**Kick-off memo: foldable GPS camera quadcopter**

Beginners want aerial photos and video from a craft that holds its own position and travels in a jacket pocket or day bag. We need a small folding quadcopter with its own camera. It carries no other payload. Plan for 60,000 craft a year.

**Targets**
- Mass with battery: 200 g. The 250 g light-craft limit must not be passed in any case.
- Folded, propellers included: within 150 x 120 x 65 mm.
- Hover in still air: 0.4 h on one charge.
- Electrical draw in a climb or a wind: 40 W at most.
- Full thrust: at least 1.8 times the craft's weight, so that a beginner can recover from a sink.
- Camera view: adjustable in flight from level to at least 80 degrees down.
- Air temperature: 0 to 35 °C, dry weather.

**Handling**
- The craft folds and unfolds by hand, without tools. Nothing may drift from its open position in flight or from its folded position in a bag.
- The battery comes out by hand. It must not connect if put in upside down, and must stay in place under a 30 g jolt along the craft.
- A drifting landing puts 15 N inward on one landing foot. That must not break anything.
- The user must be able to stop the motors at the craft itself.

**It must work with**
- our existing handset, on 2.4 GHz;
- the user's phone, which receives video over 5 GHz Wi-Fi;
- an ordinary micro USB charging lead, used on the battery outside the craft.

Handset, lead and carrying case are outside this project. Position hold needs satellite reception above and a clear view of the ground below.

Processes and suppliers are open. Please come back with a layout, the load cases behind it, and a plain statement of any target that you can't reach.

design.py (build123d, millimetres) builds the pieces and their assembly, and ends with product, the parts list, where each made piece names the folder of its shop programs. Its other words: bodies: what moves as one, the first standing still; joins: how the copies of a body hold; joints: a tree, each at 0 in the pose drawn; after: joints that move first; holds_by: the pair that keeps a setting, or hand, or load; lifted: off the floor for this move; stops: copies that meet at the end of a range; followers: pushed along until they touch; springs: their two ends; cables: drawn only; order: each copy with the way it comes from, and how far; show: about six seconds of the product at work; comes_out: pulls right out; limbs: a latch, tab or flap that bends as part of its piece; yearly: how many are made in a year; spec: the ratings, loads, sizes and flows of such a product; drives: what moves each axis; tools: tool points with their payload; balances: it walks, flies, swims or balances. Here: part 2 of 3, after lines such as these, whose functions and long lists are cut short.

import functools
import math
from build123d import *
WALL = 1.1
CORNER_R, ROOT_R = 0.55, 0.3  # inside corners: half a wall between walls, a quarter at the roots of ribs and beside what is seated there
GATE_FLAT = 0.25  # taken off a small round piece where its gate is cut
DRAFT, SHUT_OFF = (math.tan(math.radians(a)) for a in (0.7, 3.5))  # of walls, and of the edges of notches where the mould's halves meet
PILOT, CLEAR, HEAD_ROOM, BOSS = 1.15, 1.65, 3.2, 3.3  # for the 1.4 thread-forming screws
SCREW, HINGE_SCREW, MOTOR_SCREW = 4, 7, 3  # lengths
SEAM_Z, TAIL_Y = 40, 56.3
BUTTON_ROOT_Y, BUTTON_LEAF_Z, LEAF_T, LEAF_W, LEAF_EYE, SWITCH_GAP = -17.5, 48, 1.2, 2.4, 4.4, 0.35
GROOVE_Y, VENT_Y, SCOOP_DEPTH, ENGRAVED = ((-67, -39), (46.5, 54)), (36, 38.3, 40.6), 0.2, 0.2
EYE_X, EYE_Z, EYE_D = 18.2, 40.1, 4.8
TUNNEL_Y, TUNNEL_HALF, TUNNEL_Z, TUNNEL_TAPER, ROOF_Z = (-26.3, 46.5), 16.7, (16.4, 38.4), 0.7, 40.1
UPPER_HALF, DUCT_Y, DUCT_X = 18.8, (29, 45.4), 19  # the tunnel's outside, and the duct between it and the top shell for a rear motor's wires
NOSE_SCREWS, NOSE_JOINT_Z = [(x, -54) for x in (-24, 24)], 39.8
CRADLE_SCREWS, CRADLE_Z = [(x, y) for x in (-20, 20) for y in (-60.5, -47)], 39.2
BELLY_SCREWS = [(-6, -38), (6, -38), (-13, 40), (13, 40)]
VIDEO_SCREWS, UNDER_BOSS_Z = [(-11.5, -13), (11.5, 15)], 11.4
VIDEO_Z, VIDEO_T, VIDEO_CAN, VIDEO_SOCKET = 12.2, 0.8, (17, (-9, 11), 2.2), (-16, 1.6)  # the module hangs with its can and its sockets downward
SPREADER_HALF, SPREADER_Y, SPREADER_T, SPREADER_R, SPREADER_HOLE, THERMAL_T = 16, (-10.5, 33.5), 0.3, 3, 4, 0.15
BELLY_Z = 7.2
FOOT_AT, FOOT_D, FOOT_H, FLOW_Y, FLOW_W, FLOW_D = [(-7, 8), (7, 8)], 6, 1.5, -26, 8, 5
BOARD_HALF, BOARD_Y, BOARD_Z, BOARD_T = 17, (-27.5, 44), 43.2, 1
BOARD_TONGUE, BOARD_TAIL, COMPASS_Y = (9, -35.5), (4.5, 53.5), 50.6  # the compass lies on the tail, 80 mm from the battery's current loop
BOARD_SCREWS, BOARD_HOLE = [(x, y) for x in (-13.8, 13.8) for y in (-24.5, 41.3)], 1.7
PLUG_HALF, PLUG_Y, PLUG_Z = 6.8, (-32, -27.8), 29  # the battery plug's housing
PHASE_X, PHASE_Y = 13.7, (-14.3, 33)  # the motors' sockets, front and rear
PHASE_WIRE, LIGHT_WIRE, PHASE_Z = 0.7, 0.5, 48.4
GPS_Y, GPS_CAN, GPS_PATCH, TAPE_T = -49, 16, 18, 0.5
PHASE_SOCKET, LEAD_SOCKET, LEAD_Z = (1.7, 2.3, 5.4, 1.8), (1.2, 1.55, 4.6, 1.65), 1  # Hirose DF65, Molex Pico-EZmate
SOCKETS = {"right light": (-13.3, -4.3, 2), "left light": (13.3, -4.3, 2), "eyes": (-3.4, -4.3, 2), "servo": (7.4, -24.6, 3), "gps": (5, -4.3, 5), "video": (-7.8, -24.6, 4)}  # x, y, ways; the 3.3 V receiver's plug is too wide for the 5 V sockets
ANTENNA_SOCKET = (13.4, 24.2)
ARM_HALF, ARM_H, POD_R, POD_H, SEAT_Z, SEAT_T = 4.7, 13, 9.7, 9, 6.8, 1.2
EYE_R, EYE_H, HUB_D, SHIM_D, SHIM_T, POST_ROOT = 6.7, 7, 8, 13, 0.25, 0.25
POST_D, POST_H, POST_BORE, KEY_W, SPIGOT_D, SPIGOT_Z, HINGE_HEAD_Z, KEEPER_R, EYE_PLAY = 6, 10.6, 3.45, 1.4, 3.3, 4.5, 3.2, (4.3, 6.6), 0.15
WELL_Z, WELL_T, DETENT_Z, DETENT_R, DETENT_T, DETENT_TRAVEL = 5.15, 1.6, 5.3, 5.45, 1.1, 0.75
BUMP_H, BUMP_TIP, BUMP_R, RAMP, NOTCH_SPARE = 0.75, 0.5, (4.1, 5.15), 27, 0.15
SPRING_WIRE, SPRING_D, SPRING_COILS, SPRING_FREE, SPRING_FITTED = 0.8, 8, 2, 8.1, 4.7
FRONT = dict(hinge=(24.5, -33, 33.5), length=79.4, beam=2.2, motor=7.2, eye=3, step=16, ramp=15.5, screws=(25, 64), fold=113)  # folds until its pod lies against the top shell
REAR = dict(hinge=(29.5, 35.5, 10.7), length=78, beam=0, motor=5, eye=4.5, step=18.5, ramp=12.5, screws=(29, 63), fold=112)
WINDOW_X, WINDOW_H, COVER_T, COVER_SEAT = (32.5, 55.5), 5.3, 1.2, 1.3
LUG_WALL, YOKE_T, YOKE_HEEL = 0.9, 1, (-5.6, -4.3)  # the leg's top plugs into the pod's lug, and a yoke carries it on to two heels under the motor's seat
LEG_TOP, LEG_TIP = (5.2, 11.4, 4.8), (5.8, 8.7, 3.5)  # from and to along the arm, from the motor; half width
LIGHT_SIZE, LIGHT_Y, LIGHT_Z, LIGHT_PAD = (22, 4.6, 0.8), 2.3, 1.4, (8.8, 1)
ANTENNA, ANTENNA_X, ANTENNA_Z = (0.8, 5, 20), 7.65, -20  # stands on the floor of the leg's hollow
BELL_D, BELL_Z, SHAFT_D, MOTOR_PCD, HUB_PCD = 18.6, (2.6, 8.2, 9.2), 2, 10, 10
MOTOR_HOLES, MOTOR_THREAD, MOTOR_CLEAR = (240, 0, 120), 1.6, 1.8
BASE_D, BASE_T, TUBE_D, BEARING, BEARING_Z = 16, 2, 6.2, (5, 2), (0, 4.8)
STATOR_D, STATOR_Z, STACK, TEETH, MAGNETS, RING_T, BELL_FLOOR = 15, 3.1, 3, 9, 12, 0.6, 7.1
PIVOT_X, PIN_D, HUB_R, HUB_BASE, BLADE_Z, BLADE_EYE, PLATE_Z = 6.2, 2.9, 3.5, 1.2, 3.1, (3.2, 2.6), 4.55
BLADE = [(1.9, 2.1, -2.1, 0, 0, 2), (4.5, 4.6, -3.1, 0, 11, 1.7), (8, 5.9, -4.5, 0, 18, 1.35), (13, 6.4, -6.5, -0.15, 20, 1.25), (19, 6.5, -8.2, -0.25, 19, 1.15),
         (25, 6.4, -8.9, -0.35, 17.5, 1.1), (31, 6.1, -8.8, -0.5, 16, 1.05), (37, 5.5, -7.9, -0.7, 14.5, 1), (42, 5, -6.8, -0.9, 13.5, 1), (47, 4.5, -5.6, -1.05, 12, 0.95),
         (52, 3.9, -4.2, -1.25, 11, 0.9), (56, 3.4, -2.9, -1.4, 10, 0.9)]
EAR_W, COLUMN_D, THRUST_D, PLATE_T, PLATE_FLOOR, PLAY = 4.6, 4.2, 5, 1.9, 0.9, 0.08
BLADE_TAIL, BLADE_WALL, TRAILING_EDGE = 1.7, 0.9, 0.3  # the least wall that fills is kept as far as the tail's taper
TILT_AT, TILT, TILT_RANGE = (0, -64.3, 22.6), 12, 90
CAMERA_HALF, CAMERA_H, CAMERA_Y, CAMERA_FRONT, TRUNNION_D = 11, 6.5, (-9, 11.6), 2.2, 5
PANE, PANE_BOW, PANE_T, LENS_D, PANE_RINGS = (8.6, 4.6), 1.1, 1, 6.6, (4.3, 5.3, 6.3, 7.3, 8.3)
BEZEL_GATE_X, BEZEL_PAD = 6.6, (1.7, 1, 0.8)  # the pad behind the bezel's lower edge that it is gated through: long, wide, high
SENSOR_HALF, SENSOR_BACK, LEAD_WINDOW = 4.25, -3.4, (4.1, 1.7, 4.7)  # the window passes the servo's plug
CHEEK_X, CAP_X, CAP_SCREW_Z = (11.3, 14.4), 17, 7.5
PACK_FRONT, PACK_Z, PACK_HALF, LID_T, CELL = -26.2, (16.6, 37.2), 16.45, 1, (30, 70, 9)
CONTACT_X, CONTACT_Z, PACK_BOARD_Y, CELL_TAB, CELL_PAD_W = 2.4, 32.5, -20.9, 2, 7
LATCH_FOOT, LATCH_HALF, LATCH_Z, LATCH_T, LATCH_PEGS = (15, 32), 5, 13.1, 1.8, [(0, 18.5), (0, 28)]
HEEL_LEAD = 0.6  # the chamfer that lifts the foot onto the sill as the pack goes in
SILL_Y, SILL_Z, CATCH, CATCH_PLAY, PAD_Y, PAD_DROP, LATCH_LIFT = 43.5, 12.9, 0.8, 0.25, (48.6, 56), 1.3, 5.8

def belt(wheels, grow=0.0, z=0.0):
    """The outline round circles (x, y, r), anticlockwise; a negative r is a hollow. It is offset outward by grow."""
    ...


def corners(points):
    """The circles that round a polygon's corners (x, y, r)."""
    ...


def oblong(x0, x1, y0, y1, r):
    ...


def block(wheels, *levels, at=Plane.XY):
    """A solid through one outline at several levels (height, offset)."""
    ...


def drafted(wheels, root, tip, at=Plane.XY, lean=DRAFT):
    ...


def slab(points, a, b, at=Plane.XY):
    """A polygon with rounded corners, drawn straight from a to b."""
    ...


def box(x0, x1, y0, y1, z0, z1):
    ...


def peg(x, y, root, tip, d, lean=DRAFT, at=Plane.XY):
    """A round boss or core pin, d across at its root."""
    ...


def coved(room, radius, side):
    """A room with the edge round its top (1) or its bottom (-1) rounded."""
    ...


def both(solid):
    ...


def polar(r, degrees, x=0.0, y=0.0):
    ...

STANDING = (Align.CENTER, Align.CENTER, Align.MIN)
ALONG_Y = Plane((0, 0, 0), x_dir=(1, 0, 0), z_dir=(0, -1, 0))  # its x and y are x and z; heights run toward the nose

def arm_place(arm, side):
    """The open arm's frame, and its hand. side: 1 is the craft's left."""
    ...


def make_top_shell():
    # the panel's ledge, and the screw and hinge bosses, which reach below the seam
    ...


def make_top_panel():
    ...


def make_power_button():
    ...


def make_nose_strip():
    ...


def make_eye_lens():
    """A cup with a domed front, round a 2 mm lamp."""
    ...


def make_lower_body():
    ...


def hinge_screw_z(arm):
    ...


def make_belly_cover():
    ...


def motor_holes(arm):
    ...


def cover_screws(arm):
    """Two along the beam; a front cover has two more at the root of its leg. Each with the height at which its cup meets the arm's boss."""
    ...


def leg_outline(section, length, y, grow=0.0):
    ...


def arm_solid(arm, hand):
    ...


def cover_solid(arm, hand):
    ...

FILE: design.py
def leg_yoke():
    """A U of ribs from the leg's top past both screw cups and under the motor's screws; its bow is the spigot in the pod's lug, and its ends are the heels."""
    length, motor, top = FRONT["length"], FRONT["motor"], SEAT_Z - SEAT_T
    (heel, toe), (root, back, half) = YOKE_HEEL, LEG_TOP
    outline = leg_outline((heel - LUG_WALL, back, half), length, motor, -LUG_WALL - 0.07)
    side = [(heel - 1, 0), (back, 0), (back, top - 0.9), (back - 2, top - 0.1), (-0.5, top - 0.1), (-0.8, top - 1.5), (toe + 0.1, top - 1.5), (toe, top), (heel - 1, top)]
    room = drafted(oblong(length + heel - 2, length + root + 2, *(motor + s * (half - LUG_WALL - YOKE_T - 0.15) for s in (-1, 1)), 0), COVER_T, top + 1, lean=-0.009)
    return (drafted(outline, 0, top, lean=0.018) & slab([(length + x, z) for x, z in side], -20, 20, Plane.XZ)) - room


def leg_hollow():
    length, motor = FRONT["length"], FRONT["motor"]
    return Solid.make_loft([belt(leg_outline(s, length, motor, -WALL), 0, z) for s, z in (((5.05, 10.45, 3.95), SEAT_Z), ((5.6, 9.7, 3.7), ANTENNA_Z))], ruled=True)


def make_front_arm_left():
    return arm_solid(FRONT, -1)


def make_front_arm_right():
    return arm_solid(FRONT, 1)


def make_rear_arm_left():
    return arm_solid(REAR, 1)


def make_rear_arm_right():
    return arm_solid(REAR, -1)


def make_front_leg_cover_left():
    return cover_solid(FRONT, -1)


def make_front_leg_cover_right():
    return cover_solid(FRONT, 1)


def make_rear_arm_cover_left():
    return cover_solid(REAR, 1)


def make_rear_arm_cover_right():
    return cover_solid(REAR, -1)


def make_light_lens():
    """The pane in a front arm's flank; its origin lies in the outer face, at the middle of the lower edge."""
    long, thick, on_edge = WINDOW_X[1] - WINDOW_X[0] - 0.1, WALL + 0.1, (Align.CENTER, Align.MIN)
    with BuildPart() as lens:
        with BuildSketch(Plane.XZ):
            Trapezoid(long + 2 * WINDOW_H * SHUT_OFF, WINDOW_H - 0.05, 90 - math.degrees(math.atan(SHUT_OFF)), align=on_edge)
        extrude(amount=thick)
        # flange
        with BuildSketch(Plane.XZ.offset(thick)), Locations((0, COVER_T)):
            Rectangle(long + 2, WINDOW_H + 0.8 - COVER_T, align=on_edge)
        extrude(amount=0.95)
    return lens.part


def detent_bump(inner=BUMP_R[0], outer=BUMP_R[1]):
    tip, root = BUMP_TIP / 2, BUMP_TIP / 2 + BUMP_H / math.tan(math.radians(RAMP))
    return slab([(-tip, -BUMP_H), (tip, -BUMP_H), (root, 0), (root, 0.3), (-root, 0.3), (-root, 0)], -outer, -inner, Plane.XZ)


def detent_notch(way):
    """It lies a little past the arm's stop, so that the bump stays on one ramp and presses the arm home."""
    return (Pos(way * NOTCH_SPARE / math.tan(math.radians(RAMP)), 0, -NOTCH_SPARE) * detent_bump(BUMP_R[0] - 0.2, DETENT_R + 1)) & peg(0, 0, -2, 2, 2 * DETENT_R + 0.1, 0)


def make_hinge_detent():
    """A face cam whose two keys slide in the post's slots; the spring presses its bumps into the eye's notches. Ramps, keys and post take silicone grease."""
    with BuildPart() as detent:
        with BuildSketch():
            Circle(DETENT_R)
            Rectangle(2 * (DETENT_R - GATE_FLAT), 2 * DETENT_R + 1, mode=Mode.INTERSECT)
            Circle(POST_D / 2 + 0.02, mode=Mode.SUBTRACT)
        extrude(amount=DETENT_T)
        add([detent_bump(), detent_bump().rotate(Axis.Z, 180)])
        with BuildSketch():
            Circle(POST_D / 2 + 0.1)
            Rectangle(KEY_W, 2 * POST_D, mode=Mode.INTERSECT)
            Rectangle(2 * KEY_W, POST_BORE + 0.25, mode=Mode.SUBTRACT)
        extrude(amount=DETENT_T + 1.6)
    return detent.part


def make_hinge_spring():
    """A coil spring at its fitted length."""
    with BuildPart() as spring:
        with BuildSketch():
            Circle(SPRING_D / 2)
            Circle(SPRING_D / 2 - SPRING_WIRE, mode=Mode.SUBTRACT)
        extrude(amount=SPRING_FITTED)
    return spring.part


# ---------------------------------------------------------------- propellers
def make_propeller_hub():
    with BuildPart() as hub:
        with BuildSketch():
            SlotCenterToCenter(2 * PIVOT_X, 2 * HUB_R - 0.6)
            SlotCenterToCenter(HUB_PCD, EAR_W, rotation=90)
            Rectangle(2 * (PIVOT_X + HUB_R - 0.3 - GATE_FLAT), 2 * HUB_PCD, mode=Mode.INTERSECT)
        extrude(amount=HUB_BASE)
        Cone(COLUMN_D / 2, COLUMN_D / 2 - PLATE_Z * DRAFT, PLATE_Z, align=STANDING)
        with GridLocations(2 * PIVOT_X, 1, 2, 1):
            Cylinder(THRUST_D / 2, BLADE_Z - BLADE_EYE[1] / 2 - PLAY, align=STANDING)
            Cylinder(PIN_D / 2, PLATE_Z, align=STANDING)
        with Locations((-PIVOT_X, 0, PLATE_Z), (PIVOT_X, 0, PLATE_Z)):
            Hole(PILOT / 2, SCREW - PLATE_FLOOR + 0.55)
        with GridLocations(1, HUB_PCD, 1, 2):
            Hole(MOTOR_CLEAR / 2)
        Hole((SHAFT_D + 0.1) / 2)
    return hub.part


def make_hub_plate():
    with BuildPart() as plate:
        with BuildSketch():
            SlotCenterToCenter(2 * PIVOT_X, 2 * HUB_R)
        extrude(amount=PLATE_T)
        chamfer(plate.edges().group_by(Axis.Z)[-1], 0.2)
        # three pockets between two ribs
        with BuildSketch(Plane.XY.offset(PLATE_FLOOR)):
            SlotCenterToCenter(2 * PIVOT_X, 2 * (HUB_R - PLATE_FLOOR))
            with GridLocations(6, 1, 2, 1):
                Rectangle(PLATE_FLOOR, 2 * HUB_R, mode=Mode.SUBTRACT)
        extrude(amount=PLATE_T, mode=Mode.SUBTRACT)
        with GridLocations(2 * PIVOT_X, 1, 2, 1):
            Hole((CLEAR - 0.1) / 2)
        Hole((SHAFT_D + 0.1) / 2)
    return plate.part


def blade_point(row, back, thick=0.0):
    """A place so far behind the leading edge: on the camber line, or on the face of a section that is so thick there."""
    x, lead, trail, z, angle, _ = row
    u, y, tilt = back / (lead - trail), lead - back, math.radians(angle)
    camber = u * (1 - u) * (1.65 - 0.7 * u) * (lead - trail) * angle / 150
    return Vector(x, y, z + y * math.tan(tilt) + camber + thick / 2 / math.cos(tilt))


def blade_section(row):
    """An aerofoil: a round nose, the greatest thickness at a third of the chord, and a tail that tapers to a fine edge."""
    chord, thick = row[1] - row[2], row[5]
    tail, wall = min(BLADE_TAIL, chord / 3.5), max(BLADE_WALL, 0.7 * thick)
    nose = lambda p: math.tanh(1.2 * p * chord ** 0.5) / math.tanh(1.2 * chord ** 0.5)
    body = lambda p: blade_point(row, (chord - tail) * p * p * (1 + abs(p)) / 2, wall * nose(p) + (thick - wall) * math.sin(math.pi * p * abs(p) ** 0.5))
    taper = lambda s, k: blade_point(row, chord - tail * (1 - k), s * (wall * (1 - k * k) + TRAILING_EDGE * k * k))
    lower, upper = (Edge.make_three_point_arc(*(taper(s, k) for k in (0, 0.5, 1))) for s in (-1, 1))
    return Wire([Edge.make_spline([body(k / 6) for k in range(-6, 7)], parameters=list(range(13))), upper, Edge.make_line(upper @ 1, lower @ 1), lower])


def blade_solid(hand):
    with BuildPart() as blade:
        add(Solid.make_loft([blade_section(row) for row in BLADE]))
        with BuildSketch():
            Circle(BLADE_EYE[0])
            with Locations((GATE_FLAT - BLADE_EYE[0], 0)):
                Rectangle(1, 2 * BLADE_EYE[0], align=(Align.MAX, Align.CENTER), mode=Mode.SUBTRACT)
        extrude(amount=BLADE_EYE[1] / 2, both=True)
        Hole(PIN_D / 2 + PLAY)
        if hand < 0:
            mirror(about=Plane.XZ, mode=Mode.REPLACE)
    return blade.part


def make_propeller_blade_ccw():
    return blade_solid(1)


def make_propeller_blade_cw():
    return blade_solid(-1)


# ---------------------------------------------------------------- camera
def camera_outline():
    return oblong(-CAMERA_HALF, CAMERA_HALF, -CAMERA_H, CAMERA_H, 3.4)


def trunnion_bore(grow=0.0):
    return peg(0, 0, -15, 15, TRUNNION_D + 0.2 + 2 * grow, 0, Plane.YZ)


def camera_pane(grow):
    x, z = PANE[0] + grow, PANE[1] + grow
    return corners([(-x, -z, 1.2), (x, -z, 1.2), (x + PANE_BOW, 0, 8), (x, z, 1.2), (-x, z, 1.2), (-x - PANE_BOW, 0, 8)])


def bezel_gate_window(grow=0.0, back=CAMERA_Y[0] + CAMERA_FRONT + 0.1):
    """Through the wall behind the bezel, for its gate pad."""
    (long, wide, _), room = BEZEL_PAD, 0.45 + grow
    return box(BEZEL_GATE_X - long / 2 - room, BEZEL_GATE_X + long / 2 + room, CAMERA_Y[0] + PANE_T, back, -PANE[1] - room, wide + room + 0.05 - PANE[1])


def make_camera_housing():
    nose = -CAMERA_Y[0]
    with BuildPart() as housing:
        add(block(camera_outline(), (0, 0), (nose - 4, -0.1), (nose - 2, -0.3), (nose - 0.7, -0.6), (nose, -0.95), at=ALONG_Y))
        add(block(camera_outline(), (-1, -WALL), (nose - 4, -0.1 - WALL), (nose - CAMERA_FRONT, -0.3 - WALL), at=ALONG_Y), mode=Mode.SUBTRACT)
        # two ribs set the sensor square
        rib = [(SENSOR_HALF + x, y) for x, y in ((0.03, CAMERA_FRONT - nose - 0.3), (1.03, CAMERA_FRONT - nose - 0.3), (1.03, -4.2), (0.4, -4.2), (0.03, -4.8))]
        add(both(slab(rib, WALL - CAMERA_H, CAMERA_H - WALL)))
        add([block(camera_pane(0), (nose - PANE_T, 0), (nose + 1, 0), at=ALONG_Y), peg(0, 0, 5, 12, LENS_D + 0.1, 0, ALONG_Y), trunnion_bore()], mode=Mode.SUBTRACT)
        add(bezel_gate_window(), mode=Mode.SUBTRACT)
    return housing.part


def make_camera_back():
    back = CAMERA_Y[1]
    with BuildPart() as housing:
        add(block(camera_outline(), (0, 0), (2 - back, -0.15), (0.6 - back, -0.5), (-back, -1.1), at=ALONG_Y))
        add(block(camera_outline(), (1, -WALL), (2.2 - back, -0.15 - WALL), (WALL - back, -0.5 - WALL), at=ALONG_Y), mode=Mode.SUBTRACT)
        # ribs that hold the servo and enter the front half, and the leads' window
        for x, s in ((x, s) for x in (-5.5, 5) for s in (-1, 1)):
            add(drafted(oblong(x - 0.75, x + 0.75, *sorted((s * 3.1, s * 5.7)), 0.2), 0.6 - back, 0, ALONG_Y, 0.01))
            add(box(x - 0.6, x + 0.6, -1.5, 0.1, *sorted((s * 3.4, s * 5.3))))
        half, low, high = LEAD_WINDOW
        add([trunnion_bore(), block(oblong(-half, half, low, high, 0.5), (-14, 0), (-9, 0), at=ALONG_Y)], mode=Mode.SUBTRACT)
    return housing.part


def make_camera_bezel():
    with BuildPart() as bezel:
        with BuildSketch():
            add(Face(belt(camera_pane(-0.05))))
            Circle(LENS_D / 2 + 0.05, mode=Mode.SUBTRACT)
        extrude(amount=PANE_T)
        # rings round the lens
        with BuildSketch(Plane.XY.offset(PANE_T)):
            for r in PANE_RINGS[::-1]:
                Circle(r + 0.2)
                Circle(r - 0.2, mode=Mode.SUBTRACT)
            add(Face(belt(camera_pane(-0.6))), mode=Mode.INTERSECT)
        extrude(amount=-ENGRAVED / 2, mode=Mode.SUBTRACT)
        # the gate pad
        with BuildSketch(), Locations((BEZEL_GATE_X, 0.05 - PANE[1])):
            Rectangle(*BEZEL_PAD[:2], align=(Align.CENTER, Align.MIN))
        extrude(amount=-BEZEL_PAD[2])
    return bezel.part


def make_camera_cradle():
    _, y, z = TILT_AT
    with BuildPart() as cradle:
        plate = [(15, -70.6, 1), (15, -63, 0.5), (22.3, -63, 2), (22.3, -58, 2), (17.5, -58, 1),
                 (17.5, -49.5, 1), (22.3, -49.5, 2), (22.3, -44.6, 2), (11, -44.6, 1), (11, -39.5, 1.5)]
        add(slab(plate + [(-x, b, r) for x, b, r in plate[::-1]], CRADLE_Z, CRADLE_Z + WALL))
        cheek = [(y, z, 5.1), (y + 4.7, CRADLE_Z + 2, 1), (y - 4.7, CRADLE_Z + 2, 1)]
        sides = drafted(oblong(CHEEK_X[0] - 0.2, CHEEK_X[1] + 0.2, -80, -50, 0.5), CRADLE_Z + 0.5, 15, lean=0.01)
        add(both(Plane.YZ * Solid.extrude(Face(belt(cheek, 0, 5)), (0, 0, 15)) & sides))
        add([peg(y, z, -20, 20, TRUNNION_D + 0.1, 0, Plane.YZ), peg(y, z + CAP_SCREW_Z, -20, 20, PILOT, 0, Plane.YZ)], mode=Mode.SUBTRACT)
        add([peg(a, b, CRADLE_Z, 45, CLEAR, 0) for a, b in CRADLE_SCREWS], mode=Mode.SUBTRACT)
    return cradle.part


def servo_shaft(grow, z0, z1):
    return peg(0, 0, z0, z1, 2.6 + 2 * grow, 0) & box(-3, 3, -3, 0.85 + grow, min(z0, z1) - 1, max(z0, z1) + 1)


def make_trunnion_cap():
    """Its inner face lies at z = 0; the stub carries the camera, and on the left takes the servo's shaft."""
    thick = CAP_X - CHEEK_X[1] - 0.1
    with BuildPart() as cap:
        add(block([(0, 0, 4.4), (0, CAP_SCREW_Z, 2.9)], (0, 0), (thick - 0.7, -0.05), (thick, -0.7)))
        add([peg(0, 0, 0, -5.5, TRUNNION_D, 0.01), peg(0, 0, -5.5, -5.8, TRUNNION_D - 0.11, 0.8)])
        add([servo_shaft(0.02, -6, 0.6), peg(0, CAP_SCREW_Z, -1, 4, CLEAR, 0), peg(0, CAP_SCREW_Z, 1.05, 4, HEAD_ROOM - 0.2, 0)], mode=Mode.SUBTRACT)
    return cap.part


# ---------------------------------------------------------------- battery
def pack_outline():
    front, rear = PACK_HALF, PACK_HALF + TUNNEL_TAPER
    return corners([(-front, PACK_FRONT, 2.3), (front, PACK_FRONT, 2.3), (rear + 0.05, TAIL_Y - 2.2, 3), (0, TAIL_Y + 0.6, 60), (-rear - 0.05, TAIL_Y - 2.2, 3)])


def pack_rail(x, face, way):
    """A wedge that takes up the tunnel's taper."""
    return slab([(-10, face - way * 0.3), (46, face - way * 0.3), (46, face + way * TUNNEL_TAPER), (-10, face + way * 0.16)], x - 0.6, x + 0.6, Plane.YZ)


def pack_notches(grow=0.0):
    """For the contacts and the charging socket."""
    top = PACK_Z[1]
    notches = (-4.8, 4.8, -28, -24, CONTACT_Z - 3.5), (6, 14, -28, -24, CONTACT_Z)
    return [drafted(oblong(x0 - grow, x1 + grow, y0, y1, 0.3), top + 1, z - grow, lean=0.035) for x0, x1, y0, y1, z in notches]


def make_battery_case():
    floor, top = PACK_Z
    with BuildPart() as case:
        add(block(pack_outline(), (top, 0), (floor + 0.5, -0.25), (floor, -0.7)))
        add(coved(block(pack_outline(), (top + 1, -1), (floor + 1, -1.25)), CORNER_R, -1), mode=Mode.SUBTRACT)
        add([pack_rail(x, floor, -1) for x in (-13, 13)] + [peg(x, y, floor + 0.1, floor - 1, 1.5) for x, y in LATCH_PEGS])
        # slots for the protection board
        for y in (PACK_BOARD_Y - 0.5, PACK_BOARD_Y + 1.3):
            add(both(drafted(oblong(PACK_HALF - 2.7, PACK_HALF - 0.65, y - 0.5, y + 0.5, 0), floor + 0.5, 26, lean=0.01)))
        add(pack_notches(), mode=Mode.SUBTRACT)
    return case.part


def make_battery_lid():
    z0, z1 = PACK_Z[1], PACK_Z[1] + LID_T
    with BuildPart() as lid:
        add(Solid.extrude(Face(belt(pack_outline(), 0, z0)), (0, 0, LID_T)))
        chamfer(lid.edges().group_by(Axis.Z)[-1].filter_by_position(Axis.Y, PACK_FRONT - 1, PACK_FRONT + 2), 0.1)  # clears the tunnel's rounded end
        add([pack_rail(x, z1, 1) for x in (-13, 13)])
        # a lip inside the case's rim locates the lid, and is its weld seam
        lip = block(pack_outline(), (z0, -1), (z0 - 0.7, -1.1)) - block(pack_outline(), (z0 + 1, -2.05), (z0 - 1, -1.95))
        add(lip & box(-20, 20, PACK_BOARD_Y + 3, 60, 30, 40))
    return lid.part


def make_battery_latch():
    """A tongue with a square barb, which a pull cannot cam open. A finger lifts its ribbed pad, at most as far as the case's floor, and draws the pack out by the lip."""
    (heel, root), (pad, tip), face = LATCH_FOOT, PAD_Y, SILL_Y - CATCH_PLAY
    top, low, barb, crank = LATCH_Z + LATCH_T, LATCH_Z - PAD_DROP, SILL_Z - CATCH, TUNNEL_Y[1] + 0.6
    with BuildPart() as latch:
        ribs = [p for k in range(3) for y in [pad + 0.4 + 1.7 * k] for p in ((y, low), (y + 0.4, low - 0.4), (y + 0.9, low - 0.4), (y + 1.1, low))]
        under = [(heel, LATCH_Z + HEEL_LEAD), (heel + HEEL_LEAD, LATCH_Z), (face - 3, LATCH_Z), (face - 0.6, barb), (face, barb), (face, LATCH_Z), (crank, LATCH_Z), (pad, low), *ribs, (tip - 1.5, low), (tip - 1.4, low - 2, 0.4), (tip, low - 2, 0.4)]
        over = [(tip, low + LATCH_T, 0.4), (pad + 0.6, low + LATCH_T), (crank, top), (root, top, 0.6), (root, PACK_Z[0]), (heel, PACK_Z[0])]
        add(slab(under + over, -LATCH_HALF, LATCH_HALF, Plane.YZ))
        # the foot is cored from below, and located by the case's two pegs
        add([drafted(oblong(WALL - LATCH_HALF, LATCH_HALF - WALL, heel + WALL, root - 1.6, 0.5), LATCH_Z - 0.1, PACK_Z[0] - 1.2), *(peg(x, y, LATCH_Z, PACK_Z[0], 1.6, 0) for x, y in LATCH_PEGS)], mode=Mode.SUBTRACT)
    return latch.part


# ---------------------------------------------------------------- boards
def board_outline():
    (front, rear), (tongue, tip), (tail, end) = BOARD_Y, BOARD_TONGUE, BOARD_TAIL
    half = [(tongue, tip, 1.5), (tongue, front, 1), (BOARD_HALF, front, 1.5), (BOARD_HALF, rear, 1.5), (tail, rear, 1), (tail, end, 1.5)]
    return belt(corners(half + [(-x, y, r) for x, y, r in half[::-1]]))


def make_main_board():
    with BuildPart() as board:
        with BuildSketch():
            add(Face(board_outline()))
            with Locations(*BOARD_SCREWS):
                Circle(BOARD_HOLE / 2, mode=Mode.SUBTRACT)
        extrude(amount=BOARD_T)
    return board.part


def make_light_board():
    with BuildPart() as board:
        with BuildSketch():
            Rectangle(*LIGHT_SIZE[:2])
        extrude(amount=LIGHT_SIZE[2])
    return board.part


def make_heat_spreader():
    """It carries the video module's 1.5 W out over the belly's vents, away from the cells; a driver passes its hole."""
    front, rear = SPREADER_Y
    with BuildPart() as spreader:
        with BuildSketch():
            with Locations((0, (front + rear) / 2)):
                RectangleRounded(2 * SPREADER_HALF, rear - front, SPREADER_R)
            with Locations(VIDEO_SCREWS[1]):
                Circle(SPREADER_HOLE / 2, mode=Mode.SUBTRACT)
        extrude(amount=SPREADER_T)
    return spreader.part


# ---------------------------------------------------------------- bought parts
def screw(d, length, head, high, point):
    tip = 0.15 if point > 0.5 else d * 0.37
    with BuildPart() as part:
        with BuildSketch(Plane.XZ):
            Polygon((0, -length), (tip, -length), (d / 2, point - length), (d / 2, 0), (head / 2, 0), (head / 2, high * 0.55), (head * 0.34, high), (0, high), align=None)
        revolve(axis=Axis.Z)
        with Locations((0, 0, high)):
            Box(head * 0.55, head * 0.13, high, mode=Mode.SUBTRACT)
            Box(head * 0.13, head * 0.55, high, mode=Mode.SUBTRACT)
    return part.part


def make_screw():
    return screw(1.4, SCREW, 2.7, 1.16, 1.12)


def make_hinge_screw():
    return screw(1.7, HINGE_SCREW, 3.2, 1.41, 1.36)


def make_motor_screw():
    return screw(MOTOR_THREAD, MOTOR_SCREW, 3.2, 1.3, 0.19)


def make_motor_base():
    with BuildPart() as base:
        with BuildSketch():
            Circle(BASE_D / 2)
            with Locations((-BASE_D / 2, 0)):
                Rectangle(7.2, 3.6, mode=Mode.SUBTRACT)  # the leads' way
            with Locations(*(polar(MOTOR_PCD / 2, a) for a in MOTOR_HOLES)):
                Circle(MOTOR_THREAD / 2, mode=Mode.SUBTRACT)
        extrude(amount=BASE_T)
        chamfer(base.edges().group_by(Axis.Z)[0].sort_by(SortBy.LENGTH)[-1], ROOT_R + 0.1)
        Cylinder(TUBE_D / 2, BEARING_Z[1] + BEARING[1], align=STANDING)
        Hole(1.8)
        with Locations(*((0, 0, z) for z in BEARING_Z)):
            Cylinder(BEARING[0] / 2, BEARING[1], align=STANDING, mode=Mode.SUBTRACT)
    return base.part


def make_motor_stator():
    with BuildPart() as stator:
        with BuildSketch(Plane.XY.offset(STATOR_Z)):
            Circle(STATOR_D / 2)
            Circle(STATOR_D / 2 - 0.7, mode=Mode.SUBTRACT)
            with PolarLocations(STATOR_D / 2 - 0.3, TEETH):
                Rectangle(1.6, 0.9, mode=Mode.SUBTRACT)
            Circle(TUBE_D / 2 + 1)
            Circle(TUBE_D / 2, mode=Mode.SUBTRACT)
        extrude(amount=STACK)
        # a winding on each tooth
        with BuildSketch(Plane.YZ.offset(TUBE_D / 2 + 0.7)) as section:
            with Locations((0, STATOR_Z + STACK / 2)):
                Rectangle(2.6, STACK + 1.4)
            chamfer(section.vertices(), 0.65)
        winding = extrude(amount=3.1, mode=Mode.PRIVATE)
        with PolarLocations(0, TEETH, 180 / TEETH):
            add(winding)
    return stator.part


def make_motor_bearing():
    with BuildPart() as bearing:
        Cylinder(BEARING[0] / 2, BEARING[1], align=STANDING)
        Hole(SHAFT_D / 2 + 0.01)
    return bearing.part


def make_motor_rotor():
    """The steel ring and its magnets."""
    with BuildPart() as rotor:
        with BuildSketch(Plane.XY.offset(BELL_Z[0])):
            Circle(BELL_D / 2)
            Circle(BELL_D / 2 - RING_T, mode=Mode.SUBTRACT)
        extrude(amount=BELL_Z[1] - BELL_Z[0])
        with BuildSketch(Plane.XY.offset(STATOR_Z - 0.2)):
            Circle((BELL_D - RING_T) / 2)
            Circle(STATOR_D / 2 + 0.2, mode=Mode.SUBTRACT)
            with PolarLocations(STATOR_D / 2 + 0.7, MAGNETS):
                Rectangle(2, 0.7, mode=Mode.SUBTRACT)
        extrude(amount=STACK + 0.8)
    return rotor.part


def make_motor_bell():
    """The spoked top, the shaft, its shoulder and its retaining collar."""
    with BuildPart() as bell:
        with BuildSketch(Plane.XY.offset(BELL_FLOOR)):
            Circle(BELL_D / 2 - RING_T)
        extrude(amount=BELL_Z[2] - BELL_FLOOR)
        chamfer(bell.edges().sort_by(Axis.Z)[-1], 0.7)
        with Locations(*((*polar(5.7, a), BELL_Z[2]) for a in (0, 50, 130, 180, 230, 310))):
            Hole(1.7)
        with Locations((0, 0, BELL_Z[2])), GridLocations(1, HUB_PCD, 1, 2):
            Hole(MOTOR_THREAD / 2)
        for d, low, high in ((SHAFT_D, -1, BELL_Z[2] + 3.5), (3, BELL_FLOOR - 0.25, BELL_FLOOR), (3.4, -0.6, -0.05)):
            with Locations((0, 0, low)):
                Cylinder(d / 2, high - low, align=STANDING)
    return bell.part


def make_tilt_servo():
    with BuildPart() as servo:
        add([box(-8.5, 7, -3.1, 10.4, -3.1, 3.1), peg(0, 0, 7, 8.6, 5.6, 0, Plane.YZ)])
        add(peg(0, 0, 5.6, 8.6, 2.64, 0, Plane.YZ), mode=Mode.SUBTRACT)
    return servo.part


def make_tilt_servo_shaft():
    with BuildPart() as shaft:
        add([peg(0, 0, 0, 3, 2.6, 0), servo_shaft(0, 3, 5.3)])
    return shaft.part


def make_front_camera():
    nose = -CAMERA_Y[0]
    with BuildPart() as camera:
        add([box(-SENSOR_HALF, SENSOR_HALF, CAMERA_FRONT - nose, SENSOR_BACK, -SENSOR_HALF, SENSOR_HALF), peg(0, 0, nose - CAMERA_FRONT, nose - 0.1, LENS_D, 0, ALONG_Y)])
        add(peg(0, 0, nose - 0.1, nose - 0.3, 3, 0.8, ALONG_Y), mode=Mode.SUBTRACT)
    return camera.part


def make_flow_camera():
    with BuildPart() as camera:
        Box(FLOW_W, FLOW_W, 3.4, align=STANDING)
        with BuildSketch():
            Circle(FLOW_D / 2)
        extrude(amount=-0.9)
    return camera.part


def make_video_module():
    """Its board's upper face lies at z = 0."""
    (wide, can, high), (front, socket) = VIDEO_CAN, VIDEO_SOCKET
    with BuildPart() as module:
        add([box(-14, 14, front, 18, -VIDEO_T, 0), box(-wide / 2, wide / 2, *can, -VIDEO_T - high, -VIDEO_T), box(-9, 9, front, front + 3.5, -VIDEO_T - socket, -VIDEO_T)])
        add([peg(x, y, -1, 0, 1.7, 0) for x, y in VIDEO_SCREWS], mode=Mode.SUBTRACT)
    return module.part


def make_thermal_tape():
    wide, can, _ = VIDEO_CAN
    with BuildPart() as tape:
        add(box(-wide / 2, wide / 2, *can, 0, THERMAL_T))
    return tape.part


def make_gps_module():
    """Screening can, board and ceramic patch."""
    with BuildPart() as module:
        Box(GPS_CAN, GPS_CAN, 1.6, align=STANDING)
        with BuildSketch(module.faces().sort_by(Axis.Z)[-1]):
            Rectangle(GPS_PATCH + 0.4, GPS_PATCH + 0.4)
        extrude(amount=0.8)
        with BuildSketch(module.faces().sort_by(Axis.Z)[-1]):
            RectangleRounded(GPS_PATCH, GPS_PATCH, 2)
        extrude(amount=3.8)
    return module.part


def make_gps_tape():
    with BuildPart() as tape:
        Box(GPS_CAN, GPS_CAN, TAPE_T, align=STANDING)
    return tape.part


def make_antenna():
    with BuildPart() as antenna:
        Box(*ANTENNA, align=STANDING)
    return antenna.part


def make_eye_lamp():
    hanging = (Align.CENTER, Align.CENTER, Align.MAX)
    with BuildPart() as lamp:
        Cylinder(1, 2.4, align=STANDING)
        Cylinder(1.9, 1, align=hanging)
        with GridLocations(2.54, 1, 2, 1):
            Cylinder(0.25, 2.5, align=hanging)
    return lamp.part

def make_battery_plug():
    """Two blades in a housing that is soldered under the main board and stands in the lower body's pocket."""
    front = TUNNEL_Y[0]
    with BuildPart() as plug:
        add(box(-PLUG_HALF, PLUG_HALF, *PLUG_Y, PLUG_Z, BOARD_Z))
        chamfer(plug.edges().group_by(Axis.Z)[0], 0.6)
        add([box(x - 0.3, x + 0.3, PLUG_Y[1], front + 4.6, CONTACT_Z - 2.2, CONTACT_Z + 2.2) for x in (-CONTACT_X, CONTACT_X)])
    return plug.part


def make_protection_board():
    """A two-cell protection and charging module, with the blade socket and a micro USB socket."""
    y = PACK_BOARD_Y
    with BuildPart() as board:
        add(slab([(x, z, CORNER_R) for x, z in ((-15, PACK_Z[0] + 1), (15, PACK_Z[0] + 1), (15, PACK_Z[1] - 0.1), (-15, PACK_Z[1] - 0.1))], -y - 0.8, -y, ALONG_Y))
        add(box(-4.5, 4.5, PACK_FRONT + 0.1, y, CONTACT_Z - 3.2, CONTACT_Z + 3.2))
        add([box(6.3, 13.7, PACK_FRONT + 0.1, y, CONTACT_Z + 0.2, CONTACT_Z + 2.9), *(box(x - 2.5, x + 2.5, y - 1.5, y, 20, 26) for x in (-8, 0, 8))])
        add([box(x - 0.3, x + 0.3, PACK_FRONT, y - 0.4, CONTACT_Z - 2.5, CONTACT_Z + 2.5) for x in (-CONTACT_X, CONTACT_X)], mode=Mode.SUBTRACT)
        add(box(6.6, 13.4, PACK_FRONT, y - 1.5, CONTACT_Z + 0.6, CONTACT_Z + 2.5), mode=Mode.SUBTRACT)
    return board.part


def make_cell():
    wide, long, thick = CELL
    with BuildPart() as cell:
        add(slab([(-wide / 2, 0, 1.5), (wide / 2, 0, 1.5), (wide / 2, thick, 1.5), (-wide / 2, thick, 1.5)], -long - CELL_TAB, -CELL_TAB, ALONG_Y))
        add([box(x - 3, x + 3, 0, CELL_TAB, thick / 2 - 0.15, thick / 2 + 0.15) for x in (-7, 7)])
    return cell.part


def make_cell_pad():
    """Keeps the pouches off the protection board."""
    with BuildPart() as pad:
        Box(CELL_PAD_W, CELL_TAB, 2 * CELL[2], align=(Align.CENTER, Align.MIN, Align.MIN))
    return pad.part


def plug_solid(kind, ways, tight=0.02):
    """Its wires leave toward -y; a rib at one side keys it, and its friction lock is drawn as a tight fit."""
    pitch, ear, deep, high = kind
    half = pitch * (ways - 1) / 2 + ear - 0.7 + tight
    with BuildPart() as plug:
        add([box(-half, half, 0.4 - deep / 2, deep / 2 - 0.8, 0.3, high), box(half - 0.8, half, 0, deep / 2 - 0.4, 0.3, high)])
    return plug.part


def socket_solid(kind, ways):
    pitch, ear, deep, high = kind
    half = pitch * (ways - 1) / 2 + ear
    with BuildPart() as socket:
        Box(2 * half, deep, high - 0.1, align=STANDING)
        add([plug_solid(kind, ways, 0), box(0.7 - half, half - 0.7, -deep, 0, LEAD_Z - 0.4, high)], mode=Mode.SUBTRACT)
    return socket.part


def make_motor_socket():
    return socket_solid(PHASE_SOCKET, 3)


def make_motor_plug():
    return plug_solid(PHASE_SOCKET, 3)


def make_lamp_socket():
    return socket_solid(LEAD_SOCKET, 2)


def make_lamp_plug():
    return plug_solid(LEAD_SOCKET, 2)


def make_servo_socket():
    return socket_solid(LEAD_SOCKET, 3)


def make_servo_plug():
    return plug_solid(LEAD_SOCKET, 3)


def make_module_socket():
    return socket_solid(LEAD_SOCKET, 4)


def make_module_plug():
    return plug_solid(LEAD_SOCKET, 4)


def make_gps_socket():
    return socket_solid(LEAD_SOCKET, 5)


def make_gps_plug():
    return plug_solid(LEAD_SOCKET, 5)


def make_hinge_shim():
    with BuildPart() as shim:
        Cylinder(SHIM_D / 2, SHIM_T, align=STANDING)
        Hole(POST_D / 2 + POST_ROOT)
    return shim.part


def make_light_wire_anchor():
    """A bead over a light board's two pads, which takes pull and bending off their solder joints."""
    with BuildPart() as bead:
        with BuildSketch():
            RectangleRounded(3, 2 * LIGHT_PAD[1] + 1.8, 0.8)
        extrude(amount=2 * LIGHT_WIRE)
        with GridLocations(1, 2 * LIGHT_PAD[1], 1, 2):
            Box(4, LIGHT_WIRE, LIGHT_WIRE, align=STANDING, mode=Mode.SUBTRACT)
    return bead.part


def make_foot():
    with BuildPart() as foot:
        Cone(FOOT_D / 2 - 0.5, FOOT_D / 2, FOOT_H, align=(Align.CENTER, Align.CENTER, Align.MAX))
    return foot.part


# ---------------------------------------------------------------- places
# name, sizes, side, turning sense (1 is anticlockwise from above), angle of the hub, and how far each blade trails
ROTORS = [("front left", FRONT, 1, -1, -37, (99, 92)), ("front right", FRONT, -1, 1, 32, (88, 95)),
          ("rear left", REAR, 1, 1, 8, (84, 52)), ("rear right", REAR, -1, -1, -33, (-82, -94))]
FLIP = Rot(180, 0, 0)
CAN_Z = VIDEO_Z - VIDEO_T - VIDEO_CAN[2]
CAMERA = Pos(TILT_AT) * Rot(TILT, 0, 0)
SIGHT = Vector(0, -1, 0).rotate(Axis.X, TILT)


def on_arm(rotor, x, y, z):
    place, hand = arm_place(*rotor[1:3])
    return place * Pos(x, hand * y, z)


def on_post(rotor, z):
    return on_arm(rotor, 0, 0, rotor[1]["eye"] + z).position


def motor_place(rotor):
    return on_arm(rotor, rotor[1]["length"], rotor[1]["motor"], SEAT_Z)


def bell_place(rotor, z=0.0):
    return Pos(motor_place(rotor).position) * Pos(0, 0, z) * Rot(0, 0, rotor[4])


def pivot_place(rotor, k, z):
    return bell_place(rotor, BELL_Z[2] + z) * Rot(0, 0, 180 * k) * Pos(PIVOT_X, 0, 0)


def blade_place(rotor, k):
    return pivot_place(rotor, k, BLADE_Z) * Rot(0, 0, -rotor[3] * rotor[5][k])


def flank_place(rotor, y, z):
    """On a front arm, with its y toward the window."""
    return on_arm(rotor, sum(WINDOW_X) / 2, y, z) * Rot(0, 0, 0 if arm_place(*rotor[1:3])[1] > 0 else 180)


def light_place(rotor):
    return flank_place(rotor, LIGHT_Y, LIGHT_Z + LIGHT_SIZE[1] / 2) * Rot(-90, 0, 0) * Rot(0, 0, 90 + 90 * rotor[2])


def motor_socket_place(rotor):
    """Its wires leave toward the flank."""
    return Location((rotor[2] * PHASE_X, PHASE_Y[rotor[1] is REAR], BOARD_Z + BOARD_T), (0, 0, 90 * rotor[2]))


def socket_place(name):
    return Pos(*SOCKETS[name][:2], BOARD_Z + BOARD_T)


def sockets_of(ways):
    return [socket_place(name) for name, socket in SOCKETS.items() if socket[2] == ways]


def cap_place(side, x):
    return Pos(side * x, *TILT_AT[1:]) * Plane((0, 0, 0), x_dir=(0, side, 0), z_dir=(side, 0, 0)).location


def eye_place(side):
    return Pos(side * EYE_X, -71.4, EYE_Z) * ALONG_Y.location


# ---------------------------------------------------------------- wiring
# A lead ends at its plug; the flat cables and the coaxial leads, at the mouths of their sockets
def lead(d, finish, *stations):
    """A wire through stations (body, point); its corners are rounded. A station with a third item, its direction."""
    points, through = [Vector(s[1]) for s in stations], []
    legs = [b - a for a, b in zip(points, points[1:])]
    sharp = [0, *(0 if len(s) > 2 else max(math.tan(math.radians(a.get_angle(b)) / 2), 0.2) for s, a, b in zip(stations[1:], legs, legs[1:])), 0]
    for k, ((body, _, *way), point) in enumerate(zip(stations, points)):
        if sharp[k]:
            cut = sharp[k] * min(2 + 1.5 * d, *((legs[n].length - 0.4) / (sharp[n] + sharp[n + 1]) for n in (k - 1, k)))
            through += [(body, point - legs[k - 1].normalized() * cut, legs[k - 1]), (body, point + legs[k].normalized() * cut, legs[k])]
        else:
            through.append((body, point, Vector(way[0]) if way else legs[min(k, len(legs) - 1)]))
    return {"d": d, "finish": finish, "through": [[body, [round(v, 2) for v in p], [round(v, 3) for v in way.normalized()]] for body, p, way in through]}


def in_arm(rotor, radius, z, *points):
    """A wire's way along an arm, on in its last lane, round the hinge's hub and out of the eye."""
    points = (*points, (radius * 1.41 + points[-1][1], points[-1][1], z))
    body, r = rotor[0] + " arm", radius / math.cos(math.radians(22.5))
    at = lambda x, y, z: on_arm(rotor, x, y, z).position
    gate = at(-radius * 1.41, 0, z)
    bends = [at(*p) for p in (*points, (*polar(r, -67.5), z), (*polar(r, -112.5), z))]
    return [(body, p) for p in bends] + [(body, gate, gate - bends[-1])]


def fixed(*points):
    return [("frame", p) for p in points]


def plug_end(place, kind, ways, k):
    """Where a plug takes its k-th wire, and the wire's direction there."""
    point = (place * Pos((k - (ways - 1) / 2) * kind[0], 0.4 - kind[2] / 2, LEAD_Z)).position
    return "frame", point, (place * Pos(0, 1, 0)).position - place.position


def plug_in(socket, k, high=None):
    """The end of a lead that comes from the nose; with high, it comes over the board's parts at that height."""
    end = plug_end(socket_place(socket), LEAD_SOCKET, SOCKETS[socket][2], k)
    x, y, _ = end[1]
    return [("frame", (x, y - 4, high), (0, 1, 0)), end] if high else [end]


def phase_wire(rotor, k):
    """The k-th wire from below in an arm. All four motors are wired alike, red, black and white to pins 1, 2 and 3, so that the driver's strap alone sets the turning sense."""
    _, arm, side = rotor[:3]
    pin, hand = k if side > 0 else 2 - k, arm_place(arm, side)[1]
    x, y, lane, low, z = arm["length"] - 6.3, arm["motor"] - hand * (pin - 1) * 0.9, arm["beam"] - 3.05, 3.1 + 0.8 * k, arm["eye"] + 1.65 + 0.75 * k
    way = in_arm(rotor, 4.95, z, (x, y, SEAT_Z + 2.4), (x, y, low), (x - 4.5, lane, low), (29, lane, low), (20, lane, z), (15, lane, z))
    end = plug_end(motor_socket_place(rotor), PHASE_SOCKET, 3, pin)
    _, y, z = end[1]
    if arm is FRONT:
        x = side * (14 + 0.8 * k)
        way += [("frame", (x, -40.5, 41), (0, -0.6, 0.8)), *fixed((x, -43.5, PHASE_Z), (x, -29, PHASE_Z)), ("frame", (side * (18.4 + 0.6 * k), y - 2.8 - 0.5 * k, z + 0.3 * k), (0, 1, -0.2))]
    else:
        way += [("frame", (side * (DUCT_X + 0.1), y + 6.5 - 0.5 * k, 24), (0, 0, 1)), ("frame", (side * DUCT_X, y, ROOF_Z - 3.3), (0, 0, 1)),
                ("frame", (side * (DUCT_X - 0.05), y, ROOF_Z - 0.5), (0, 0, 1)), ("frame", (side * (DUCT_X - 0.5), y, z - 2.5), (-0.15 * side, 0, 1))]
    return lead(PHASE_WIRE, ("red", "black", "white")[pin] + " plastic", *way, end)


def light_wire(rotor, k):
    side, lane, z = rotor[2], FRONT["beam"] + 2.5, FRONT["eye"] + 1.55 + 0.6 * k
    pad = (sum(WINDOW_X) / 2 - LIGHT_PAD[0], LIGHT_Y + LIGHT_SIZE[2] + LIGHT_WIRE / 2, LIGHT_Z + LIGHT_SIZE[1] / 2 + (2 * k - 1) * LIGHT_PAD[1])
    way = in_arm(rotor, 4.33, z, pad, (32, *pad[1:]), (29, lane, 3.4 + 0.8 * k), (21, lane, z), (12, 1.4, z))
    x = side * (12.6 + 0.6 * k)
    way += [("frame", (x, -40.5, 41), (0, -0.6, 0.8)), *fixed((x, -43.5, 48.6), (x, -22, 48.6))]
    plus = k if side > 0 else 1 - k  # the right arm's board stands the other way up
    return lead(LIGHT_WIRE, ("black", "red")[plus] + " plastic", *way, *plug_in(("left" if side > 0 else "right") + " light", plus, 46.6))


def antenna_lead(rotor, *onward):
    x, y, lane, z = FRONT["length"] + ANTENNA_X, FRONT["motor"], FRONT["beam"] - 2.2, FRONT["eye"] + 2.8
    way = in_arm(rotor, 4.38, z, (x, y, ANTENNA_Z + ANTENNA[2]), (x, y, 2.6), (x - 8, y, 2), (x - 14.5, y, 2), (x - 17.5, lane, 3.4), (29, lane, 3.4), (20, lane, z), (15, lane, z))
    return lead(0.7, "grey plastic", *way, *onward)


def from_camera(*points):
    return [("camera", (CAMERA * Pos(p)).position) for p in points]


def wiring():
    video_in, top = VIDEO_Z - VIDEO_T - VIDEO_SOCKET[1] / 2, BOARD_Z + BOARD_T
    down = lambda x, y, socket: fixed((x, y, 20), (x, y, 13), (x, -22, 13), (socket, -18.5, video_in), (socket, VIDEO_SOCKET[0], video_in))
    out = lambda x: ("camera", (CAMERA * Pos(x, CAMERA_Y[1] + 0.3, 3.95)).position, -SIGHT)
    slack = lambda x: [out(x), ("frame", (x, -53.5, 35.8), (0, -1, 0)), *fixed((x, -61, 35.8), (x, -61, 38.8))]  # a loop under the cradle, which pays out for the whole tilt
    eye = lambda side, k: (side * EYE_X + (2 * k - 1) * 1.27, -68.9, EYE_Z)
    ant_x, ant_y = ANTENNA_SOCKET
    flow_z, gps_z = BELLY_Z + WALL + 3, CRADLE_Z + WALL + 2.5
    return [
        *(phase_wire(r, k) for r in ROTORS for k in range(3)),
        *(light_wire(r, k) for r in ROTORS[:2] for k in range(2)),
        antenna_lead(ROTORS[0], ("frame", (11.8, -40.5, 41), (0, -0.6, 0.8)), *fixed((11.8, -43.5, 49.6), (9.4, -16, 49.6), (9.4, 8, 49.6), (ant_x, 17, top + 1.5), (ant_x, ant_y, top + 1.5))),
        antenna_lead(ROTORS[1], ("frame", (-13.5, -36.5, 33), (0, 0, -1)), *down(-13.5, -36.5, 10)[:2], *fixed((-13.5, -31, 13), (-8.4, -21, video_in), (-8.4, VIDEO_SOCKET[0], video_in))),
        lead(0.3, "orange plastic", *from_camera((2, SENSOR_BACK, 3.95)), *slack(2), *fixed((2, -38, 38.8)), *down(2, -38, 6)),
        *(lead(0.4, colour + " plastic", *from_camera((-3 + 0.5 * k, 5, 3.3), (-3 + 0.5 * k, 7.5, 3.95)), *slack(-3 + 0.5 * k),
               *fixed((-3 + 0.5 * k, -50.5, 38.8), (9.7 + 0.5 * k, -40, 37.6), (9.7 + 0.5 * k, -36, 37.6), (9.7 + 0.5 * k, -36, top + 1.6), (6.2 + 1.2 * k, -30, top + 1.6)), *plug_in("servo", k)) for k, colour in enumerate(("brown", "red", "yellow"))),
        # the downward camera's cable has a loop in the wiring room, so that it is plugged in with the belly cover 50 mm away
        lead(0.3, "orange plastic", *fixed((-1.5, FLOW_Y - FLOW_W / 2, flow_z), (-1.5, -40, flow_z), (-1.5, -40, 34), (-1.5, -35.5, 34)), *down(-1.5, -35.5, 1.5)),
        *(lead(0.5, colour + " plastic", *down(-11.4 + 0.6 * k, -35, -7.2 + 1.2 * k)[::-1], *fixed((-11.4 + 0.6 * k, -35, top + 1.6), (-9.6 + 1.2 * k, -30, top + 1.6)), *plug_in("video", k))
          for k, colour in enumerate(("red", "black", "white", "green"))),
        *(lead(0.5, colour + " plastic", *fixed((4.6 + 0.6 * k, GPS_Y + GPS_PATCH / 2 + 0.2, gps_z), (4.6 + 0.6 * k, -37.6, gps_z), (4.6 + 0.6 * k, -36.4, 47), (4.6 + 0.6 * k, -16, 47)), *plug_in("gps", k, 46.6))
          for k, colour in enumerate(("red", "black", "white", "green", "blue"))),
        lead(0.5, "yellow plastic", *fixed(eye(1, 0), (EYE_X - 1.27, -66, EYE_Z + 0.3), (13, -62.5, 42), (-13, -62.5, 42), (1.27 - EYE_X, -66, EYE_Z + 0.3), eye(-1, 1))),
        lead(0.5, "black plastic", *fixed(eye(-1, 0), (-EYE_X - 1.27, -66, EYE_Z + 0.3), (-16, -62, 43), (-11, -55, 44), (-11, -40, 47), (-5.6, -28, 47), (-4.4, -16, 47)), *plug_in("eyes", 0, 46.6)),
        lead(0.5, "red plastic", *fixed(eye(1, 1), (EYE_X + 1.27, -66, EYE_Z + 0.3), (15, -61, 43.2), (-10.3, -61, 43.2), (-10.3, -40, 47), (-4.9, -28, 47), (-3.4, -16, 47)), *plug_in("eyes", 1, 46.6)),
    ]


if __name__ == "__main__":
    small, long, metric = make_screw(), make_hinge_screw(), make_motor_screw()
    base, stator, bearing, ring, bell = make_motor_base(), make_motor_stator(), make_motor_bearing(), make_motor_rotor(), make_motor_bell()
    hub, plate, ccw, cw, detent = make_propeller_hub(), make_hub_plate(), make_propeller_blade_ccw(), make_propeller_blade_cw(), make_hinge_detent()
    lens, light, antenna, cap, eye, lamp, cell, foot = make_light_lens(), make_light_board(), make_antenna(), make_trunnion_cap(), make_eye_lens(), make_eye_lamp(), make_cell(), make_foot()
    spring, shim, light_anchor = make_hinge_spring(), make_hinge_shim(), make_light_wire_anchor()
    motor_socket, motor_plug, lamp_socket, lamp_plug = make_motor_socket(), make_motor_plug(), make_lamp_socket(), make_lamp_plug()
    here, arms = Location(), [on_arm(r, 0, 0, 0) for r in ROTORS]
    assembly = Compound(children=[
        here * make_lower_body(),  # Lower body-1
        here * make_top_shell(),  # Top shell-1
        here * make_top_panel(),  # Top panel-1
        here * make_power_button(),  # Power button-1
        here * make_nose_strip(),  # Nose strip-1
        here * make_belly_cover(),  # Belly cover-1
        *[eye_place(s) * eye for s in (1, -1)],  # Eye lens
        *[eye_place(s) * lamp for s in (1, -1)],  # Eye lamp
        *[Pos(x, y, FOOT_H) * foot for x, y in FOOT_AT],  # Rubber foot
        arms[0] * make_front_arm_left(),  # Front arm left-1
        arms[1] * make_front_arm_right(),  # Front arm right-1
        arms[2] * make_rear_arm_left(),  # Rear arm left-1
        arms[3] * make_rear_arm_right(),  # Rear arm right-1
        arms[0] * make_front_leg_cover_left(),  # Front leg cover left-1
        arms[1] * make_front_leg_cover_right(),  # Front leg cover right-1
        arms[2] * make_rear_arm_cover_left(),  # Rear arm cover left-1
        arms[3] * make_rear_arm_cover_right(),  # Rear arm cover right-1
        *[on_arm(r, 0, 0, r[1]["eye"] + DETENT_Z) * detent for r in ROTORS],  # Hinge detent
        *[on_arm(r, 0, 0, r[1]["eye"] + DETENT_Z + DETENT_T) * spring for r in ROTORS],  # Hinge spring
        *[on_arm(r, 0, 0, r[1]["eye"] - SHIM_T) * shim for r in ROTORS],  # Hinge shim
        *[flank_place(r, FRONT["beam"] + ARM_HALF - 0.05, 0) * lens for r in ROTORS[:2]],  # Light lens
        *[light_place(r) * light for r in ROTORS[:2]],  # Light board
        *[light_place(r) * Pos(-LIGHT_PAD[0] - 0.5, 0, LIGHT_SIZE[2]) * light_anchor for r in ROTORS[:2]],  # Light wire anchor
        *[on_arm(r, FRONT["length"] + ANTENNA_X, FRONT["motor"], ANTENNA_Z) * antenna for r in ROTORS[:2]],  # Antenna
        *[motor_place(r) * base for r in ROTORS],  # Motor base
        *[motor_place(r) * stator for r in ROTORS],  # Motor stator
        *[motor_place(r) * Pos(0, 0, z) * bearing for r in ROTORS for z in BEARING_Z],  # Motor bearing
        *[bell_place(r) * ring for r in ROTORS],  # Motor rotor
        *[bell_place(r) * bell for r in ROTORS],  # Motor bell
        *[bell_place(r, BELL_Z[2]) * hub for r in ROTORS],  # Propeller hub
        *[bell_place(r, BELL_Z[2] + PLATE_Z) * plate for r in ROTORS],  # Hub plate
        *[blade_place(r, k) * ccw for r in ROTORS if r[3] > 0 for k in (0, 1)],  # Propeller blade CCW
        *[blade_place(r, k) * cw for r in ROTORS if r[3] < 0 for k in (0, 1)],  # Propeller blade CW
        here * make_camera_cradle(),  # Camera cradle-1
        *[cap_place(s, CHEEK_X[1] + 0.1) * cap for s in (1, -1)],  # Trunnion cap
        CAMERA * make_camera_housing(),  # Camera housing-1
        CAMERA * make_camera_back(),  # Camera back-1
        CAMERA * Pos(0, CAMERA_Y[0] + PANE_T, 0) * ALONG_Y.location * make_camera_bezel(),  # Camera bezel-1
        CAMERA * make_front_camera(),  # Front camera-1
        CAMERA * make_tilt_servo(),  # Tilt servo-1
        cap_place(1, 5.6) * make_tilt_servo_shaft(),  # Tilt servo shaft-1
        Pos(0, 0, BOARD_Z) * make_main_board(),  # Main board-1
        here * make_battery_plug(),  # Battery plug-1
        Pos(0, GPS_Y, CRADLE_Z + WALL) * make_gps_tape(),  # GPS tape-1
        Pos(0, GPS_Y, CRADLE_Z + WALL + TAPE_T) * make_gps_module(),  # GPS module-1
        Pos(0, 0, VIDEO_Z) * make_video_module(),  # Video module-1
        Pos(0, 0, CAN_Z - THERMAL_T) * make_thermal_tape(),  # Thermal tape-1
        Pos(0, 0, CAN_Z - THERMAL_T - SPREADER_T) * make_heat_spreader(),  # Heat spreader-1
        Pos(0, FLOW_Y, BELLY_Z + WALL) * make_flow_camera(),  # Flow camera-1
        here * make_battery_case(),  # Battery case-1
        here * make_battery_lid(),  # Battery lid-1
        here * make_battery_latch(),  # Battery latch-1
        here * make_protection_board(),  # Protection board-1
        *[Pos(0, PACK_BOARD_Y + 0.8, PACK_Z[0] + 1 + k * CELL[2]) * cell for k in (0, 1)],  # Battery cell
        Pos(0, PACK_BOARD_Y + 0.8, PACK_Z[0] + 1) * make_cell_pad(),  # Cell pad-1
        *[motor_socket_place(r) * motor_socket for r in ROTORS],  # Motor socket
        *[motor_socket_place(r) * motor_plug for r in ROTORS],  # Motor plug
        *[place * lamp_socket for place in sockets_of(2)],  # Lamp socket
        *[place * lamp_plug for place in sockets_of(2)],  # Lamp plug
        socket_place("servo") * make_servo_socket(),  # Servo socket-1
        socket_place("servo") * make_servo_plug(),  # Servo plug-1
        socket_place("video") * make_module_socket(),  # Module socket-1
        socket_place("video") * make_module_plug(),  # Module plug-1
        socket_place("gps") * make_gps_socket(),  # GPS socket-1
        socket_place("gps") * make_gps_plug(),  # GPS plug-1
        *[on_arm(r, 0, 0, hinge_screw_z(r[1]) - r[1]["hinge"][2]) * FLIP * long for r in ROTORS],  # Hinge screw
        *[on_arm(r, x, y, SEAT_Z - SEAT_T) * FLIP * metric for r in ROTORS for x, y in motor_holes(r[1])],  # Motor screw, nylon patch
        *[bell_place(r, BELL_Z[2] + HUB_BASE) * Pos(0, s * HUB_PCD / 2, 0) * metric for r in ROTORS for s in (1, -1)],  # Hub screw, nylon patch
        *[pivot_place(r, k, PLATE_Z + PLATE_FLOOR) * small for r in ROTORS for k in (0, 1)],  # Pivot screw
        *[on_arm(r, x, y, z - COVER_T) * FLIP * small for r in ROTORS for x, y, z in cover_screws(r[1])],  # Cover screw
        *[Pos(x, y, NOSE_JOINT_Z - WALL) * FLIP * small for x, y in NOSE_SCREWS],  # Nose screw
        *[Pos(x, y, UNDER_BOSS_Z - WALL) * FLIP * small for x, y in BELLY_SCREWS],  # Belly screw
        *[Pos(x, y, VIDEO_Z - VIDEO_T) * FLIP * small for x, y in VIDEO_SCREWS],  # Video screw
        *[Pos(x, y, BOARD_Z + BOARD_T) * small for x, y in BOARD_SCREWS],  # Board screw
        *[Pos(x, y, CRADLE_Z + WALL) * small for x, y in CRADLE_SCREWS],  # Cradle screw
        *[cap_place(s, CHEEK_X[1] + 0.1) * Pos(0, CAP_SCREW_Z, 1.05) * small for s in (1, -1)],  # Cap screw
        Pos(0, BUTTON_ROOT_Y, BUTTON_LEAF_Z) * FLIP * small,  # Button screw-1
    ])

GREY, ARM_GREY, BLACK = "#66656a paint", "#47484c plastic", "#17171a plastic"
MOTOR = "brushless outrunner motor 1503 2500 KV 7.4 V 25 W, sensorless, with ball bearings"
SERVO = "micro servo 5 V 0.5 W with 250:1 gears and potentiometer"
BASE_SCREW, HUB_SCREW = "Motor screw, nylon patch", "Hub screw, nylon patch"
CONNECTORS = [("Motor", "Hirose DF65, 3 ways, 4 A", 0.06), ("Lamp", "Molex Pico-EZmate, 2 ways", 0.025), ("Servo", "Molex Pico-EZmate, 3 ways", 0.03), ("Module", "Molex Pico-EZmate, 4 ways", 0.04),
              ("GPS", "Molex Pico-EZmate, 5 ways", 0.05)]
PLUGGED = [(f"{name} socket-{k + 1}", f"{name} plug-{k + 1}") for name, count in (("Motor", 4), ("Lamp", 3), ("Servo", 1), ("Module", 1), ("GPS", 1)) for k in range(count)]
UP, DOWN = [0, 0, 1], [0, 0, -1]
ARMS = ["Front arm left-1", "Front arm right-1", "Rear arm left-1", "Rear arm right-1"]
COVERS = ["Front leg cover left-1", "Front leg cover right-1", "Rear arm cover left-1", "Rear arm cover right-1"]
BLADES = [[f"Propeller blade {hand}-{n + k}" for k in (0, 1)] for hand, n in (("CW", 1), ("CCW", 1), ("CCW", 3), ("CW", 3))]


def made(name, material, finish, **more):
    return {name: {"folder": name.lower().replace(" ", "_"), "material": material, "finish": finish, **more}}


def unit(name, bought, material, finish, grams, **more):
    return {name: {"bought": bought, "material": material, "finish": finish, "grams": grams, **more}}


def copies(name, k, each=1):
    """The copies of a piece that belong to the k-th arm."""
    return [f"{name}-{k * each + i + 1}" for i in range(each)]


def every(name, count):
    return copies(name, 0, count)


def tapped(places, z0, z1):
    return [{"male": False, "d": MOTOR_THREAD, "pitch": 0.35, "from": [x, y, z0], "to": [x, y, z1]} for x, y in places]


def put(pieces, way=None, travel=30):
    return {"put": pieces, **({"from": list(way), "travel": travel} if way else {})}


def poured(pieces):
    return {"put": pieces, "in_place": "poured"}
